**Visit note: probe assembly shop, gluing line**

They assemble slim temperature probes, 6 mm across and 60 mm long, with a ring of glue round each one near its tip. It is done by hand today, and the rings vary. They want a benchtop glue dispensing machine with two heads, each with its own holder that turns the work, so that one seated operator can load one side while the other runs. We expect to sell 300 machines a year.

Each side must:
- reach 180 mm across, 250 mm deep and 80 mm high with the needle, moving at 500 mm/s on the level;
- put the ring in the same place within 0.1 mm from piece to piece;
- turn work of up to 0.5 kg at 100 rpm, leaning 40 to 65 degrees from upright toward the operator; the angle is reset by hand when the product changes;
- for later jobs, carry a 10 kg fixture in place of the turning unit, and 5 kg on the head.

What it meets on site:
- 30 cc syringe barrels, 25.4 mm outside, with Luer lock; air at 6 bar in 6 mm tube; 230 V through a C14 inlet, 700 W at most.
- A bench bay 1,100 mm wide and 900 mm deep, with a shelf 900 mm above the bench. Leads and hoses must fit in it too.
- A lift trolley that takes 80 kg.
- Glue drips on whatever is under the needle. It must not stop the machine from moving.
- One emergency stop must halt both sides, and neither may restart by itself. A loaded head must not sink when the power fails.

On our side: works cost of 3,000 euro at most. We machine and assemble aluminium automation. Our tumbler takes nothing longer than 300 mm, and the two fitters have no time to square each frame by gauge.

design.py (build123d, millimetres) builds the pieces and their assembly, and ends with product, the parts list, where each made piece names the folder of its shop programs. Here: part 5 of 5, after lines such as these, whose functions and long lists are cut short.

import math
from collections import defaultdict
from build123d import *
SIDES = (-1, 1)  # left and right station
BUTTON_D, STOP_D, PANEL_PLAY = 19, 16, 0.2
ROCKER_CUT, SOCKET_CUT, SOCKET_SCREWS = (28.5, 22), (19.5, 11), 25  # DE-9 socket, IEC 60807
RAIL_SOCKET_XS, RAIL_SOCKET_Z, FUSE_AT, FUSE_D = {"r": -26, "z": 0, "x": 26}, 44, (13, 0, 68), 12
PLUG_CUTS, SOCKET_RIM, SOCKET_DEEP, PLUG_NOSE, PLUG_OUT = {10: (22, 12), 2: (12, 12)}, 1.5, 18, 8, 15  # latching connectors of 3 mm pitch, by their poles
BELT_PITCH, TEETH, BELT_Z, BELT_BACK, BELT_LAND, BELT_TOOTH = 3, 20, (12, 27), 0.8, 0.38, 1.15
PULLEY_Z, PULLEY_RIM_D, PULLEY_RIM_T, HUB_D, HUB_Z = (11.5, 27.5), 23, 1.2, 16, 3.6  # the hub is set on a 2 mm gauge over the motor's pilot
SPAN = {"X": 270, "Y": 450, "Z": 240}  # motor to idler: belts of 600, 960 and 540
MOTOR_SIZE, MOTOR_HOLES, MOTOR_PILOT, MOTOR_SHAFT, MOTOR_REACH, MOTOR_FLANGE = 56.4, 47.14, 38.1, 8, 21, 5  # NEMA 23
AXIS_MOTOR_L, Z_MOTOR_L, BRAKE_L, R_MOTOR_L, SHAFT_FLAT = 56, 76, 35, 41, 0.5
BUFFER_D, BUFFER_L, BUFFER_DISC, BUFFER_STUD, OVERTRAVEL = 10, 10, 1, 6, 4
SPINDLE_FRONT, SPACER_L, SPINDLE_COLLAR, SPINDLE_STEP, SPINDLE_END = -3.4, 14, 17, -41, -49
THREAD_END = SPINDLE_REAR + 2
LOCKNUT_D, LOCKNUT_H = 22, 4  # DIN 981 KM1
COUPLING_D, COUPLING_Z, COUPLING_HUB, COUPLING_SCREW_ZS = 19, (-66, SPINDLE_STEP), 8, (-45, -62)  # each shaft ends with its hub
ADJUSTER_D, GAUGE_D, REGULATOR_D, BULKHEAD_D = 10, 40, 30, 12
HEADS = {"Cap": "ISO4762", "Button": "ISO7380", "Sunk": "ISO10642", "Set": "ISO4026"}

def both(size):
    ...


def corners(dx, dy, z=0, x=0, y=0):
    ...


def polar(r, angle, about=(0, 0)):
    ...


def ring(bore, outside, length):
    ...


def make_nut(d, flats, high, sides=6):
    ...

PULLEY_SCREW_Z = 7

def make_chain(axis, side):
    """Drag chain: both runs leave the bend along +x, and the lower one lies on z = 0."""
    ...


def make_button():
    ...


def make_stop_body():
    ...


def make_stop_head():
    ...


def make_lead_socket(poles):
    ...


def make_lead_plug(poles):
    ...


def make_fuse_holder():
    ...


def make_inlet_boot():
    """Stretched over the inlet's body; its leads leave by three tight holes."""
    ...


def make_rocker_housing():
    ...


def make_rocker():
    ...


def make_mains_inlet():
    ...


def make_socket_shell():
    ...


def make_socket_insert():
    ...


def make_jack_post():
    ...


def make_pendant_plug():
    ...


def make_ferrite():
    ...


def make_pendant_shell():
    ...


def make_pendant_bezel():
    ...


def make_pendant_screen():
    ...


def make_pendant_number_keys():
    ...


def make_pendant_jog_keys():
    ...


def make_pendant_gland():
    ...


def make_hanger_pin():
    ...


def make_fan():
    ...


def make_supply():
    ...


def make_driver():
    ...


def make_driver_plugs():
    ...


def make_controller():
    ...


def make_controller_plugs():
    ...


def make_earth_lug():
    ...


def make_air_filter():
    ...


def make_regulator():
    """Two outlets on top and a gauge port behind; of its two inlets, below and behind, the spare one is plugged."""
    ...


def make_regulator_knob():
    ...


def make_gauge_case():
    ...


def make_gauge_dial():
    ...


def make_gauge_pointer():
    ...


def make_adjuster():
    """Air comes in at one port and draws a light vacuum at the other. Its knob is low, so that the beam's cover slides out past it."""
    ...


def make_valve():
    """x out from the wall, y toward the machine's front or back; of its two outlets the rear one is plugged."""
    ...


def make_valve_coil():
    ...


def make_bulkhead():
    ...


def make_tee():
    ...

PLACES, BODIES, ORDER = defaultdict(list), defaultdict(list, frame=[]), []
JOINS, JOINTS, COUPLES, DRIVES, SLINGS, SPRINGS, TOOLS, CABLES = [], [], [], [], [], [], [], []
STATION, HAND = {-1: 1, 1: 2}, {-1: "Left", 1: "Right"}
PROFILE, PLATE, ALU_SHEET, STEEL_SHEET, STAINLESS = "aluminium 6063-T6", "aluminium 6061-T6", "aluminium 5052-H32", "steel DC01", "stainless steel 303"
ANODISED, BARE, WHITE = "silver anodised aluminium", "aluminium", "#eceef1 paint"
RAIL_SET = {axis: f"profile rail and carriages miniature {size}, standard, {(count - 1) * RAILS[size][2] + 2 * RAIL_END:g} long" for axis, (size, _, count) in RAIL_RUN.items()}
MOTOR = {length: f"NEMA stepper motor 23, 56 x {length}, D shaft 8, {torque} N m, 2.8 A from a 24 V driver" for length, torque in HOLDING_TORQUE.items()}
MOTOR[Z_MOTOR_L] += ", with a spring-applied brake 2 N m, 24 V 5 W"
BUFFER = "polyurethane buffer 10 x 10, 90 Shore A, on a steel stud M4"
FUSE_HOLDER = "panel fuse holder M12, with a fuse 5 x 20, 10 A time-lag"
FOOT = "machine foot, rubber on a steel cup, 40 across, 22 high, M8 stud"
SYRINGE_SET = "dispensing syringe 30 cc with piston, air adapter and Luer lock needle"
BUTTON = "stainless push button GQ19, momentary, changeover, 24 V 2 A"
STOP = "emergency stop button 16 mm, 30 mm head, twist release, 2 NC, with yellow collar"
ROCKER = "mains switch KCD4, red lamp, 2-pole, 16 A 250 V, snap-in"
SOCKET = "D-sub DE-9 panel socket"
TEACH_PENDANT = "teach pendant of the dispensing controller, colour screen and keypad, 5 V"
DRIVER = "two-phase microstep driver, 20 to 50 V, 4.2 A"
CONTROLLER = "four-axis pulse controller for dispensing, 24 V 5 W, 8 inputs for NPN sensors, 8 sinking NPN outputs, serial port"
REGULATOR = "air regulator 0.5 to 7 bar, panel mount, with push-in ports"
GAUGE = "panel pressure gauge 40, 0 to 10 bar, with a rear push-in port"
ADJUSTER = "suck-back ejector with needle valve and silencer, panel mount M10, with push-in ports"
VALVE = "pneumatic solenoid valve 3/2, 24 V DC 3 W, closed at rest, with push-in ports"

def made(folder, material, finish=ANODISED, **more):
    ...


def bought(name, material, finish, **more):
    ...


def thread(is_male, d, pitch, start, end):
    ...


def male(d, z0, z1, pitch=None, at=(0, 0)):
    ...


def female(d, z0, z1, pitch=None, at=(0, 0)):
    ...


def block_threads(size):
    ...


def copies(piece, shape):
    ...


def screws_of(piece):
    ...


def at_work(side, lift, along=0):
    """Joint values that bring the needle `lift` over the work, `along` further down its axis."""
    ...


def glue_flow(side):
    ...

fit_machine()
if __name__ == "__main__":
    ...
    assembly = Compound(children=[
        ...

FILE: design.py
        *copies("Right X chain", make_chain("X", 1)),  # Right X chain
        *copies("Right Y chain", make_chain("Y", 1)),  # Right Y chain
        *copies("Button", make_button()),  # Button
        *copies("Button nut", make_nut(BUTTON_D, 22, 3)),  # Button nut
        *copies("Stop button", make_stop_body()),  # Stop button
        *copies("Stop button head", make_stop_head()),  # Stop button head
        *copies("Stop button collar", ring(STOP_D, 40, 1)),  # Stop button collar
        *copies("Stop button nut", make_nut(STOP_D, 19, 4)),  # Stop button nut
        *copies("Rocker switch", make_rocker_housing()),  # Rocker switch
        *copies("Rocker", make_rocker()),  # Rocker
        *copies("Data socket", make_socket_shell()),  # Data socket
        *copies("Data socket insert", make_socket_insert()),  # Data socket insert
        *copies("Jack post", make_jack_post()),  # Jack post
        *copies("Pendant plug", make_pendant_plug()),  # Pendant plug
        *copies("Ferrite", make_ferrite()),  # Ferrite
        *copies("Pendant", make_pendant_shell()),  # Pendant
        *copies("Pendant bezel", make_pendant_bezel()),  # Pendant bezel
        *copies("Pendant screen", make_pendant_screen()),  # Pendant screen
        *copies("Pendant number keys", make_pendant_number_keys()),  # Pendant number keys
        *copies("Pendant jog keys", make_pendant_jog_keys()),  # Pendant jog keys
        *copies("Pendant gland", make_pendant_gland()),  # Pendant gland
        *copies("Hanger pin", make_hanger_pin()),  # Hanger pin
        *copies("Mains inlet", make_mains_inlet()),  # Mains inlet
        *copies("Inlet boot", make_inlet_boot()),  # Inlet boot
        *copies("Fuse holder", make_fuse_holder()),  # Fuse holder
        *copies("Fuse holder nut", make_nut(FUSE_D, 15, 3)),  # Fuse holder nut
        *copies("Socket 10-pole", make_lead_socket(10)),  # Socket 10-pole
        *copies("Plug 10-pole", make_lead_plug(10)),  # Plug 10-pole
        *copies("Socket 2-pole", make_lead_socket(2)),  # Socket 2-pole
        *copies("Plug 2-pole", make_lead_plug(2)),  # Plug 2-pole
        *copies("Fan", make_fan()),  # Fan
        *copies("Power supply", make_supply()),  # Power supply
        *copies("Stepper driver", make_driver()),  # Stepper driver
        *copies("Stepper driver plugs", make_driver_plugs()),  # Stepper driver plugs
        *copies("Controller", make_controller()),  # Controller
        *copies("Controller plugs", make_controller_plugs()),  # Controller plugs
        *copies("Earth lug", make_earth_lug()),  # Earth lug
        *copies("Air filter", make_air_filter()),  # Air filter
        *copies("Regulator", make_regulator()),  # Regulator
        *copies("Regulator knob", make_regulator_knob()),  # Regulator knob
        *copies("Regulator nut", make_nut(REGULATOR_D, 39, 7, 8)),  # Regulator nut
        *copies("Gauge", make_gauge_case()),  # Gauge
        *copies("Gauge dial", make_gauge_dial()),  # Gauge dial
        *copies("Gauge pointer", make_gauge_pointer()),  # Gauge pointer
        *copies("Gauge nut", ring(GAUGE_D, 46, 4)),  # Gauge nut
        *copies("Suck-back adjuster", make_adjuster()),  # Suck-back adjuster
        *copies("Adjuster nut", make_nut(ADJUSTER_D, 13, 3)),  # Adjuster nut
        *copies("Valve", make_valve()),  # Valve
        *copies("Valve coil", make_valve_coil()),  # Valve coil
        *copies("Air outlet", make_bulkhead()),  # Air outlet
        *copies("Air tee", make_tee()),  # Air tee
        *copies("Bulkhead nut", make_nut(BULKHEAD_D, 15, 2.5)),  # Bulkhead nut
        *screws_of("Button screw M3x6"),  # Button screw M3x6
        *screws_of("Button screw M3x8"),  # Button screw M3x8
        *screws_of("Button screw M3x10"),  # Button screw M3x10
        *screws_of("Button screw M3x12"),  # Button screw M3x12
        *screws_of("Button screw M4x5"),  # Button screw M4x5
        *screws_of("Button screw M4x6"),  # Button screw M4x6
        *screws_of("Button screw M4x10"),  # Button screw M4x10
        *screws_of("Button screw M4x12"),  # Button screw M4x12
        *screws_of("Button screw M4x35"),  # Button screw M4x35
        *screws_of("Button screw M5x10"),  # Button screw M5x10
        *screws_of("Cap screw M3x6"),  # Cap screw M3x6
        *screws_of("Cap screw M3x8"),  # Cap screw M3x8
        *screws_of("Cap screw M3x10"),  # Cap screw M3x10
        *screws_of("Cap screw M3x25"),  # Cap screw M3x25
        *screws_of("Cap screw M4x8"),  # Cap screw M4x8
        *screws_of("Cap screw M4x12"),  # Cap screw M4x12
        *screws_of("Cap screw M4x16"),  # Cap screw M4x16
        *screws_of("Cap screw M4x20"),  # Cap screw M4x20
        *screws_of("Cap screw M4x25"),  # Cap screw M4x25
        *screws_of("Cap screw M4x80"),  # Cap screw M4x80
        *screws_of("Cap screw M5x10"),  # Cap screw M5x10
        *screws_of("Cap screw M5x16"),  # Cap screw M5x16
        *screws_of("Cap screw M5x20"),  # Cap screw M5x20
        *screws_of("Cap screw M5x30"),  # Cap screw M5x30
        *screws_of("Cap screw M6x16"),  # Cap screw M6x16
        *screws_of("Cap screw M8x16"),  # Cap screw M8x16
        *screws_of("Set screw M3x4"),  # Set screw M3x4
        *screws_of("Set screw M4x5"),  # Set screw M4x5
        *screws_of("Set screw M4x10"),  # Set screw M4x10
        *screws_of("Sunk screw M3x10"),  # Sunk screw M3x10
        *screws_of("Sunk screw M3x12"),  # Sunk screw M3x12
        *screws_of("Sunk screw M4x12"),  # Sunk screw M4x12
    ])

    product = {
        "name": "Dual-head rotary glue dispensing robot",
        "yearly": 300,
        "pieces": {
            "Front profile": made("front_profile", PROFILE),
            "Left side": made("left_side", PROFILE),
            "Right side": made("right_side", PROFILE),
            "Left post": made("left_post", PROFILE),
            "Right post": made("right_post", PROFILE),
            "Beam": made("beam", PROFILE),
            "Beam cover": made("beam_cover", PROFILE),
            "X carriage": made("x_carriage", PROFILE),
            "Z housing": made("z_housing", PROFILE),
            "Z cover": made("z_cover", PROFILE),
            "Motor hood": made("motor_hood", PROFILE),
            "Z slider": made("z_slider", PROFILE),
            "Chain shelf": made("chain_shelf", PROFILE),
            "Y bed": made("y_bed", PROFILE),
            "Y cover": made("y_cover", PROFILE),
            "Cross member": made("cross_member", PLATE),
            "Post cap": made("post_cap", PLATE),
            "Belt jaw": made("belt_jaw", PLATE),
            "Belt backer": made("belt_backer", PLATE),
            "Tensioner": made("tensioner", PLATE),
            "Jack block": made("jack_block", PLATE),
            "Y stop": made("y_stop", PLATE),
            "Z stop": made("z_stop", PLATE),
            "Centre stop": made("centre_stop", PLATE),
            "Z top cap": made("z_top_cap", PLATE),
            "Z bottom cap": made("z_bottom_cap", PLATE),
            "Tool plate": made("tool_plate", PLATE),
            "Syringe holder": made("syringe_holder", PLATE),
            "Barrel clamp": made("barrel_clamp", PLATE),
            "Barrel seat": made("barrel_seat", PLATE),
            "Y cap": made("y_cap", PLATE),
            "Saddle": made("saddle", PLATE, BARE),
            "Table leg": made("table_leg", PLATE, BARE),
            "Table": made("table", PLATE, BARE),
            "Riser": made("riser", PLATE, BARE),
            "Pivot ear": made("pivot_ear", PLATE, BARE),
            "Quadrant": made("quadrant", PLATE, BARE),
            "Spindle plate": made("spindle_plate", PLATE, BARE),
            "Deck": made("deck", PLATE, BARE),
            "Spindle housing": made("spindle_housing", PLATE, "black anodised"),
            "Front cap": made("front_cap", ALU_SHEET, "dark grey anodised"),
            "Chain bracket": made("chain_bracket", ALU_SHEET),
            "Box spacer": made("box_spacer", ALU_SHEET),
            "Beam rear cover": made("beam_rear_cover", ALU_SHEET),
            "Floor": made("floor", STEEL_SHEET, "zinc steel"),
            "Plug rail": made("plug_rail", STEEL_SHEET, "zinc steel"),
            "Chain tray": made("chain_tray", ALU_SHEET),
            "Chain roof": made("chain_roof", ALU_SHEET),
            "Pendant holder": made("pendant_holder", STEEL_SHEET, "zinc steel"),
            "Home flag": made("home_flag", STEEL_SHEET, "zinc steel"),
            "Spindle flag": made("spindle_flag", STEEL_SHEET, "zinc steel"),
            "Rear panel": made("rear_panel", STEEL_SHEET, WHITE),
            "Left air box": made("left_air_box", STEEL_SHEET, WHITE),
            "Right air box": made("right_air_box", STEEL_SHEET, WHITE),
            "Air box lid": made("air_box_lid", STEEL_SHEET, WHITE),
            "Idler pin": made("idler_pin", "alloy steel 42CrMo4", "blackened steel"),
            "Inner spacer": made("inner_spacer", STAINLESS, "stainless steel"),
            "Chuck": made("chuck", STAINLESS, "stainless steel"),
            "Spindle": made("spindle", STAINLESS, "stainless steel", threads=[thread(True, 12, 1, (0, 0, SPINDLE_STEP), (0, 0, THREAD_END))]),
            "Nest": made("nest", "acetal (POM)", "white plastic"),
            "Balance spring": made("balance_spring", "stainless steel 304", "stainless steel"),
            "Relay board": made("relay_board", "FR4", "green plastic"),
            "X rail": bought(RAIL_SET["X"], "bearing steel", "ground steel", grams=416),
            "X block": bought(RAIL_SET["X"], "bearing steel", "ground steel", grams=34, threads=block_threads(12)),
            "X belt": bought(f"timing belt HTD 3M, 15 wide, endless, {2 * SPAN['X'] + TEETH * BELT_PITCH} long", "rubber", "black rubber", flexible=True),
            "Y rail": bought(RAIL_SET["Y"], "bearing steel", "ground steel", grams=270),
            "Y block": bought(RAIL_SET["Y"], "bearing steel", "ground steel", grams=34, threads=block_threads(12)),
            "Y belt": bought(f"timing belt HTD 3M, 15 wide, endless, {2 * SPAN['Y'] + TEETH * BELT_PITCH} long", "rubber", "black rubber", flexible=True),
            "Z rail": bought(RAIL_SET["Z"], "bearing steel", "ground steel", grams=228),
            "Z block": bought(RAIL_SET["Z"], "bearing steel", "ground steel", grams=59, threads=block_threads(15)),
            "Z belt": bought(f"timing belt HTD 3M, 15 wide, endless, {2 * SPAN['Z'] + TEETH * BELT_PITCH} long", "rubber", "black rubber", flexible=True),
            "Buffer stud": bought(BUFFER, "steel", "zinc steel", threads=[male(4, 0, -BUFFER_STUD)]),
            "Buffer": bought(BUFFER, "polyurethane rubber", "black rubber"),
            "Axis motor": bought(MOTOR[AXIS_MOTOR_L], "die-cast aluminium", "aluminium", grams=106),
            "Axis motor stator": bought(MOTOR[AXIS_MOTOR_L], "laminated steel", "black paint", grams=585),
            "Axis motor shaft": bought(MOTOR[AXIS_MOTOR_L], "stainless steel 303", "ground steel", grams=9.4),
            "Z motor": bought(MOTOR[Z_MOTOR_L], "die-cast aluminium", "aluminium", grams=106),
            "Z motor stator": bought(MOTOR[Z_MOTOR_L], "laminated steel", "black paint", grams=935),
            "Z motor brake": bought(MOTOR[Z_MOTOR_L], "steel", "black paint", grams=330),
            "Z motor shaft": bought(MOTOR[Z_MOTOR_L], "stainless steel 303", "ground steel", grams=9.4),
            "Spindle motor": bought(MOTOR[R_MOTOR_L], "die-cast aluminium", "aluminium", grams=106),
            "Spindle motor stator": bought(MOTOR[R_MOTOR_L], "laminated steel", "black paint", grams=350),
            "Spindle motor shaft": bought(MOTOR[R_MOTOR_L], "stainless steel 303", "ground steel", grams=9.4),
            "Pulley": bought("timing pulley HTD 3M, 20 teeth, 15 mm belt, bore 8", "aluminium 6061", "aluminium", threads=[thread(False, 3, 0.5, *[(*polar(d / 2, turn), PULLEY_SCREW_Z) for d in (MOTOR_SHAFT, HUB_D)]) for turn in (0, 90)]),
            "Idler": bought("toothed idler HTD 3M, 20 teeth, 15 mm belt, bored for two 685 bearings", "aluminium 6061", "aluminium"),
            "Idler bearing inner ring": {"bought": "BEARING 685"},
            "Idler bearing outer ring": {"bought": "BEARING 685"},
            "Spindle bearing inner ring": {"bought": "BEARING 6001"},
            "Spindle bearing outer ring": {"bought": "BEARING 6001"},
            "Nose bearing inner ring": {"bought": "BEARING 6201"},
            "Nose bearing outer ring": {"bought": "BEARING 6201"},
            "Idler spacer": bought("bearing spacer sleeve 5.2 x 6.8 x 5", "steel", "zinc steel"),
            "Home sensor": bought("slotted optical sensor, T type, 5 mm slot, 24 V NPN, with plug", "pbt", "black plastic"),
            "Spindle sensor": bought("slotted optical sensor, L type, 5 mm slot, 24 V NPN", "pbt", "black plastic"),
            "Spring anchor": bought("spring anchor post 5 x 15.5, M3", "steel", "zinc steel", threads=[male(3, 0, -4)]),
            "Circlip": bought("bore circlip DIN 472 32 x 1.2, groove 33.7 x 1.3", "spring steel", "blackened steel", flexible=True),
            "Wave washer": bought("wave spring washer for bearing 6001, 27.6 x 23 x 0.3, 40 N", "spring steel", "bright steel", grams=0.43, flexible=True),
            "Locknut": bought("bearing locknut DIN 981 KM1, M12x1, 22 x 4", "steel", "blackened steel", threads=[female(12, 0, LOCKNUT_H, 1)]),
            "Coupling": bought("slit beam coupling 19 x 25, bores 8 and 8, 1 N m", "aluminium 7075", "aluminium", threads=[thread(False, 4, 0.7, (MOTOR_SHAFT / 2, 0, z), (COUPLING_D / 2, 0, z)) for z in COUPLING_SCREW_ZS]),
            "Chuck ring": bought("silicone O-ring 33 x 2, as a grip band", "silicone", "red plastic"),
            "Grip ring": {"bought": "ORING 5.5x1.5"},
            "Work": bought("workpiece: probe body 6 x 60", "stainless steel 304", "stainless steel"),
            "Work tip": bought("workpiece: probe body 6 x 60", "ABS", "black plastic"),
            "Lock nut M3": {"bought": "ISO10511 M3"},
            "Lock nut M4": {"bought": "ISO10511 M4"},
            "Dowel": {"bought": "ISO2338 6x14"},
            "Pivot pin": {"bought": "ISO2338 6x16"},
            "Board standoff": {"bought": "STANDOFF M3x8"},
            "Clinch nut": {"bought": "CLINCH M3"},
            "Clinch stud M3x10": {"bought": "STUD M3x10"},
            "Clinch stud M4x10": {"bought": "STUD M4x10"},
            "Washer M3": {"bought": "ISO7089 M3"},
            "Washer M4": {"bought": "ISO7089 M4"},
            "Washer M5": {"bought": "ISO7089 M5"},
            "Slot nut M5": bought("T-slot nut for profile, slot 8, M5, steel", "mild steel", "zinc steel", threads=[female(5, 1.2, -6.4)]),
            "Slot nut M8": bought("T-slot nut with spring ball for profile, slot 8, M8, steel", "mild steel", "zinc steel", threads=[female(8, 1.2, -6.4)]),
            "Foot stud": bought(FOOT, "zinc steel", "zinc steel", threads=[male(8, 0, 23)]),
            "Foot": bought(FOOT, "rubber", "black rubber"),
            "Deck bush": bought("rubber grommet strip for 8 mm plate, cut to length", "rubber", "black rubber"),
            "Post bush": bought("rubber grommet strip for 6 mm plate, cut to length", "rubber", "black rubber"),
            "Grommet": bought("open cable bush, bore 7, for a 10 hole in a 1.5 panel", "rubber", "black rubber"),
            "Hose clip": bought("nylon P-clip for 6 mm hose, M3", "PA6", "white plastic"),
            "Barrel": bought(SYRINGE_SET, "PP", "clear"),
            "Piston": bought(SYRINGE_SET, "HDPE", "white plastic"),
            "Adapter": bought(SYRINGE_SET, "acetal (POM)", "#12753a plastic"),
            "Needle hub": bought(SYRINGE_SET, "PP", "#2c55d6 plastic"),
            "Needle": bought(SYRINGE_SET, "stainless steel 304", "stainless steel"),
            "Left X chain": bought("cable drag chain, 20 x 21 outside, R38, 460 long, with end brackets and strain relief, left head", "PA6", "black plastic", flexible=True),
            "Left Y chain": bought("cable drag chain, 20 x 21 outside, R38, 510 long, with end brackets and strain relief, left table", "PA6", "black plastic", flexible=True),
            "Right X chain": bought("cable drag chain, 20 x 21 outside, R38, 460 long, with end brackets and strain relief, right head", "PA6", "black plastic", flexible=True),
            "Right Y chain": bought("cable drag chain, 20 x 21 outside, R38, 510 long, with end brackets and strain relief, right table", "PA6", "black plastic", flexible=True),
            "Button": bought(BUTTON, "stainless steel 304", "stainless steel", grams=25, threads=[male(BUTTON_D, 0, -16, 1)]),
            "Button nut": bought(BUTTON, "nickel brass", "nickel", threads=[female(BUTTON_D, 0, 3, 1)]),
            "Stop button": bought(STOP, "PA6", "black plastic", threads=[male(STOP_D, 0, -10, 1)]),
            "Stop button head": bought(STOP, "PA6", "red plastic"),
            "Stop button collar": bought(STOP, "ABS", "yellow plastic"),
            "Stop button nut": bought(STOP, "PA6", "grey plastic", threads=[female(STOP_D, 0, 4, 1)]),
            "Rocker switch": bought(ROCKER, "PA6", "black plastic"),
            "Rocker": bought(ROCKER, "PC", "red plastic"),
            "Data socket": bought(SOCKET, "steel", "nickel", grams=7),
            "Data socket insert": bought(SOCKET, "PBT", "#1f5fc4 plastic"),
            "Jack post": bought("D-sub jack post M3, 6 + 4", "brass", "nickel", threads=[male(3, 0, -4), female(3, 6, 1)]),
            "Pendant plug": bought("moulded D-sub DE-9 plug with thumb screws", "PVC", "#1c2390 plastic", threads=[male(3, 7.2, 3.5, at=(x, 0)) for x in both(SOCKET_SCREWS / 2)]),
            "Ferrite": bought("ferrite sleeve 17 x 32, moulded on the lead", "ferrite", "black plastic", grams=20),
            "Pendant": bought(TEACH_PENDANT, "ABS", "#55566a plastic", grams=380),
            "Pendant bezel": bought(TEACH_PENDANT, "PC", "white plastic"),
            "Pendant screen": bought(TEACH_PENDANT, "PC", "#30343c plastic"),
            "Pendant number keys": bought(TEACH_PENDANT, "PC", "#e3dc6a plastic"),
            "Pendant jog keys": bought(TEACH_PENDANT, "PC", "#3fb0ee plastic"),
            "Pendant gland": bought(TEACH_PENDANT, "PVC", "black plastic"),
            "Hanger pin": bought("shoulder screw 4 x 3, M3", "steel", "blackened steel", threads=[male(3, 0, -4)]),
            "Mains inlet": bought("IEC appliance inlet C14, 10 A, with 6.3 A time-lag fuse and line filter, snap-in, 1.5 mm panel", "PA6", "black plastic"),
            "Inlet boot": bought("insulating boot for a C14 inlet with filter", "soft PVC", "black plastic", flexible=True),
            "Fuse holder": bought(FUSE_HOLDER, "PA6", "black plastic", threads=[male(FUSE_D, 0, -10, 1)]),
            "Fuse holder nut": bought(FUSE_HOLDER, "PA6", "black plastic", threads=[female(FUSE_D, 0, 3, 1)]),
            **{f"Socket {n}-pole": bought(f"keyed panel socket, 3 mm pitch, {n} poles, 5 A, snap-in for 1.5 mm", "PA6", "black plastic") for n in PLUG_CUTS},
            **{f"Plug {n}-pole": bought(f"keyed plug with latch, 3 mm pitch, {n} poles, 5 A", "PA6", "black plastic") for n in PLUG_CUTS},
            "Fan": bought("axial fan 60 x 60 x 25, 24 V 2 W, 38 m3/h", "PBT", "black plastic", grams=64),
            "Power supply": bought("switch-mode supply LRS-350-24, 230 V in, 24 V 14.6 A 350 W out", "aluminium", "aluminium", grams=760, threads=[female(4, 0, 4.5, at=p[:2]) for p in corners(50, 150)]),
            "Stepper driver": bought(DRIVER, "aluminium", "black paint", grams=240),
            "Stepper driver plugs": bought(DRIVER, "PA6 with brass contacts", "green plastic"),
            "Controller": bought(CONTROLLER, "steel", "dark grey paint", grams=420),
            "Controller plugs": bought(CONTROLLER, "PA6 with brass contacts", "green plastic"),
            "Earth lug": bought("crimp ring terminal M4, 1.5-2.5 mm2", "copper", "tin"),
            "Air filter": bought("air filter G1/4, 5 micron, 10 bar, with push-in ports", "aluminium", "aluminium", grams=140, threads=[thread(False, 4, 0.7, (x, 0, 0), (x, 7, 0)) for x in both(12)]),
            "Regulator": bought(REGULATOR, "aluminium", "aluminium", grams=150, threads=[male(REGULATOR_D, 0, 9, 1.5)]),
            "Regulator knob": bought(REGULATOR, "acetal (POM)", "black plastic"),
            "Regulator nut": bought(REGULATOR, "acetal (POM)", "black plastic", threads=[female(REGULATOR_D, 0, 7, 1.5)]),
            "Gauge": bought(GAUGE, "steel", "black paint", grams=65, threads=[male(GAUGE_D, 0, -12, 1)]),
            "Gauge dial": bought(GAUGE, "aluminium", "white paint"),
            "Gauge pointer": bought(GAUGE, "aluminium", "black paint"),
            "Gauge nut": bought(GAUGE, "PA6", "black plastic", threads=[female(GAUGE_D, 0, 4, 1)]),
            "Suck-back adjuster": bought(ADJUSTER, "brass", "nickel", threads=[male(ADJUSTER_D, 0, 3.5, 0.75)]),
            "Adjuster nut": bought(ADJUSTER, "brass", "nickel", threads=[female(ADJUSTER_D, 0, 3, 0.75)]),
            "Valve": bought(VALVE, "aluminium", "aluminium", grams=55),
            "Valve coil": bought(VALVE, "PA6 over copper", "black plastic", grams=55),
            "Air outlet": bought("push-in bulkhead union M12x1, 4 to 6 mm tube, 10 bar", "brass", "brass", threads=[male(BULKHEAD_D, 0, -10, 1)]),
            "Air tee": bought("push-in bulkhead tee M12x1, 6 mm tube, 10 bar", "PBT", "black plastic", threads=[male(BULKHEAD_D, 0, -10, 1)]),
            "Bulkhead nut": bought("panel nut M12x1, 15 across flats", "brass", "nickel", threads=[female(BULKHEAD_D, 0, 2.5, 1)]),
            **{name: {"bought": f"{HEADS[name.split()[0]]} {name.split()[2]}", "finish": "stainless steel"} for name in PLACES if " screw M" in name},
        },
        "bodies": dict(BODIES),
        "joins": JOINS,
        "joints": JOINTS,
        "couples": COUPLES,
        "drives": DRIVES,
        "tools": TOOLS,
        "slings": SLINGS,
        "springs": SPRINGS,
        # Electrics of each station. The two share the inlet (230 V, 6.3 A time-lag fuse), the earth and the stop buttons.
        #   Earth: inlet > its stud on the floor; leads from there to the rear panel, the front profile and the deck, which lies on the sides' bare ledges.
        #   230 V: inlet > the station's two-pole rocker switch > its supply, with the earth core; 3 x 0.75 mm2, 3.1 A at most.
        #   24 V, 14.6 A from the supply > 10 A fuse on the plug rail > relay board; 2 x 1.5 mm2. From there through 1.1 A, always on: controller 0.2 A, fan 0.1 A.
        #   24 V drive rail, 8 A at most: two force-guided relays in series > soft start > the four drivers, plug to plug.
        #   24 V stop loop, 0.4 A through 1.1 A: from behind both relays > one contact of each stop button > both coils, the Z brake and the valve.
        #   So either button stops both stations, and the relays stay out. Only the station's reset button pulls them in again, and only if both have dropped.
        #   Dropped, the second relay lays the drive rail on 3.3 ohm: the motors brake, and what they generate when pushed by hand can't pull the relays in.
        #   The controller reads the loop on an input, and waits for its start button before it homes.
        #   X, Y, Z and R motors, 2.8 A: a 4.2 A driver each, 4 x 0.5 mm2; step and direction from the controller. X and Z run up the post, Z and R through a drag chain.
        #   X, Z and R have a ten-pole plug each on the plug rail, and Z a second on the beam; Y's motor and sensor have their own.
        #   Z brake, 5 W, two more cores of the motor's lead: a controller output releases it by a MOSFET on the board. It closes at a stop and under 20 V, and holds 209 N.
        #   No encoders: four home sensors (24 V NPN) go to the controller's inputs, as do the start and purge buttons.
        #   Valve, 3 W, plugged into the rear panel: a sinking output switches a second MOSFET. Pendant, 5 V: from the controller's serial socket.
        #   Air, 6 bar: filter > tee > each regulator > gauge, valve and ejector. Valve > outlet > drag chain > syringe; at rest the valve joins the syringe to the ejector.
        "cables": CABLES,
        "order": ORDER,
        "show": [
            {"move": {"x1": -50, "x2": 60, "y1": -60, "y2": -70, "z1": 25, "z2": 34}, "seconds": 1},
            {"move": {**at_work(-1, 28), **at_work(1, 28)}, "seconds": 1.4},
            {"move": {**at_work(-1, 1.5), **at_work(1, 1.5)}, "seconds": 0.5},
            {"move": {**at_work(-1, 1.5, 16), **at_work(1, 1.5, 16), "r1": 1080, "r2": 1080}, "seconds": 2, "steady": True},
            {"move": {"z1": 25, "z2": 34}, "seconds": 0.4},
            {"move": {"x1": 0, "x2": 0, "y1": 0, "y2": 0}, "seconds": 0.8},
            {"move": {"z1": 0, "z2": 0}, "seconds": 0.3},
        ],
        "carries": [{"on": [f"{piece}-{n}"], "newtons": load} for piece, load in (("Table", 100), ("Tool plate", 50), ("Nest", 5)) for n in STATION.values()],
        "spec": {"grams": 66000, "volts": 230, "watts": 700, "flows": [glue_flow(s) for s in SIDES]},
    }
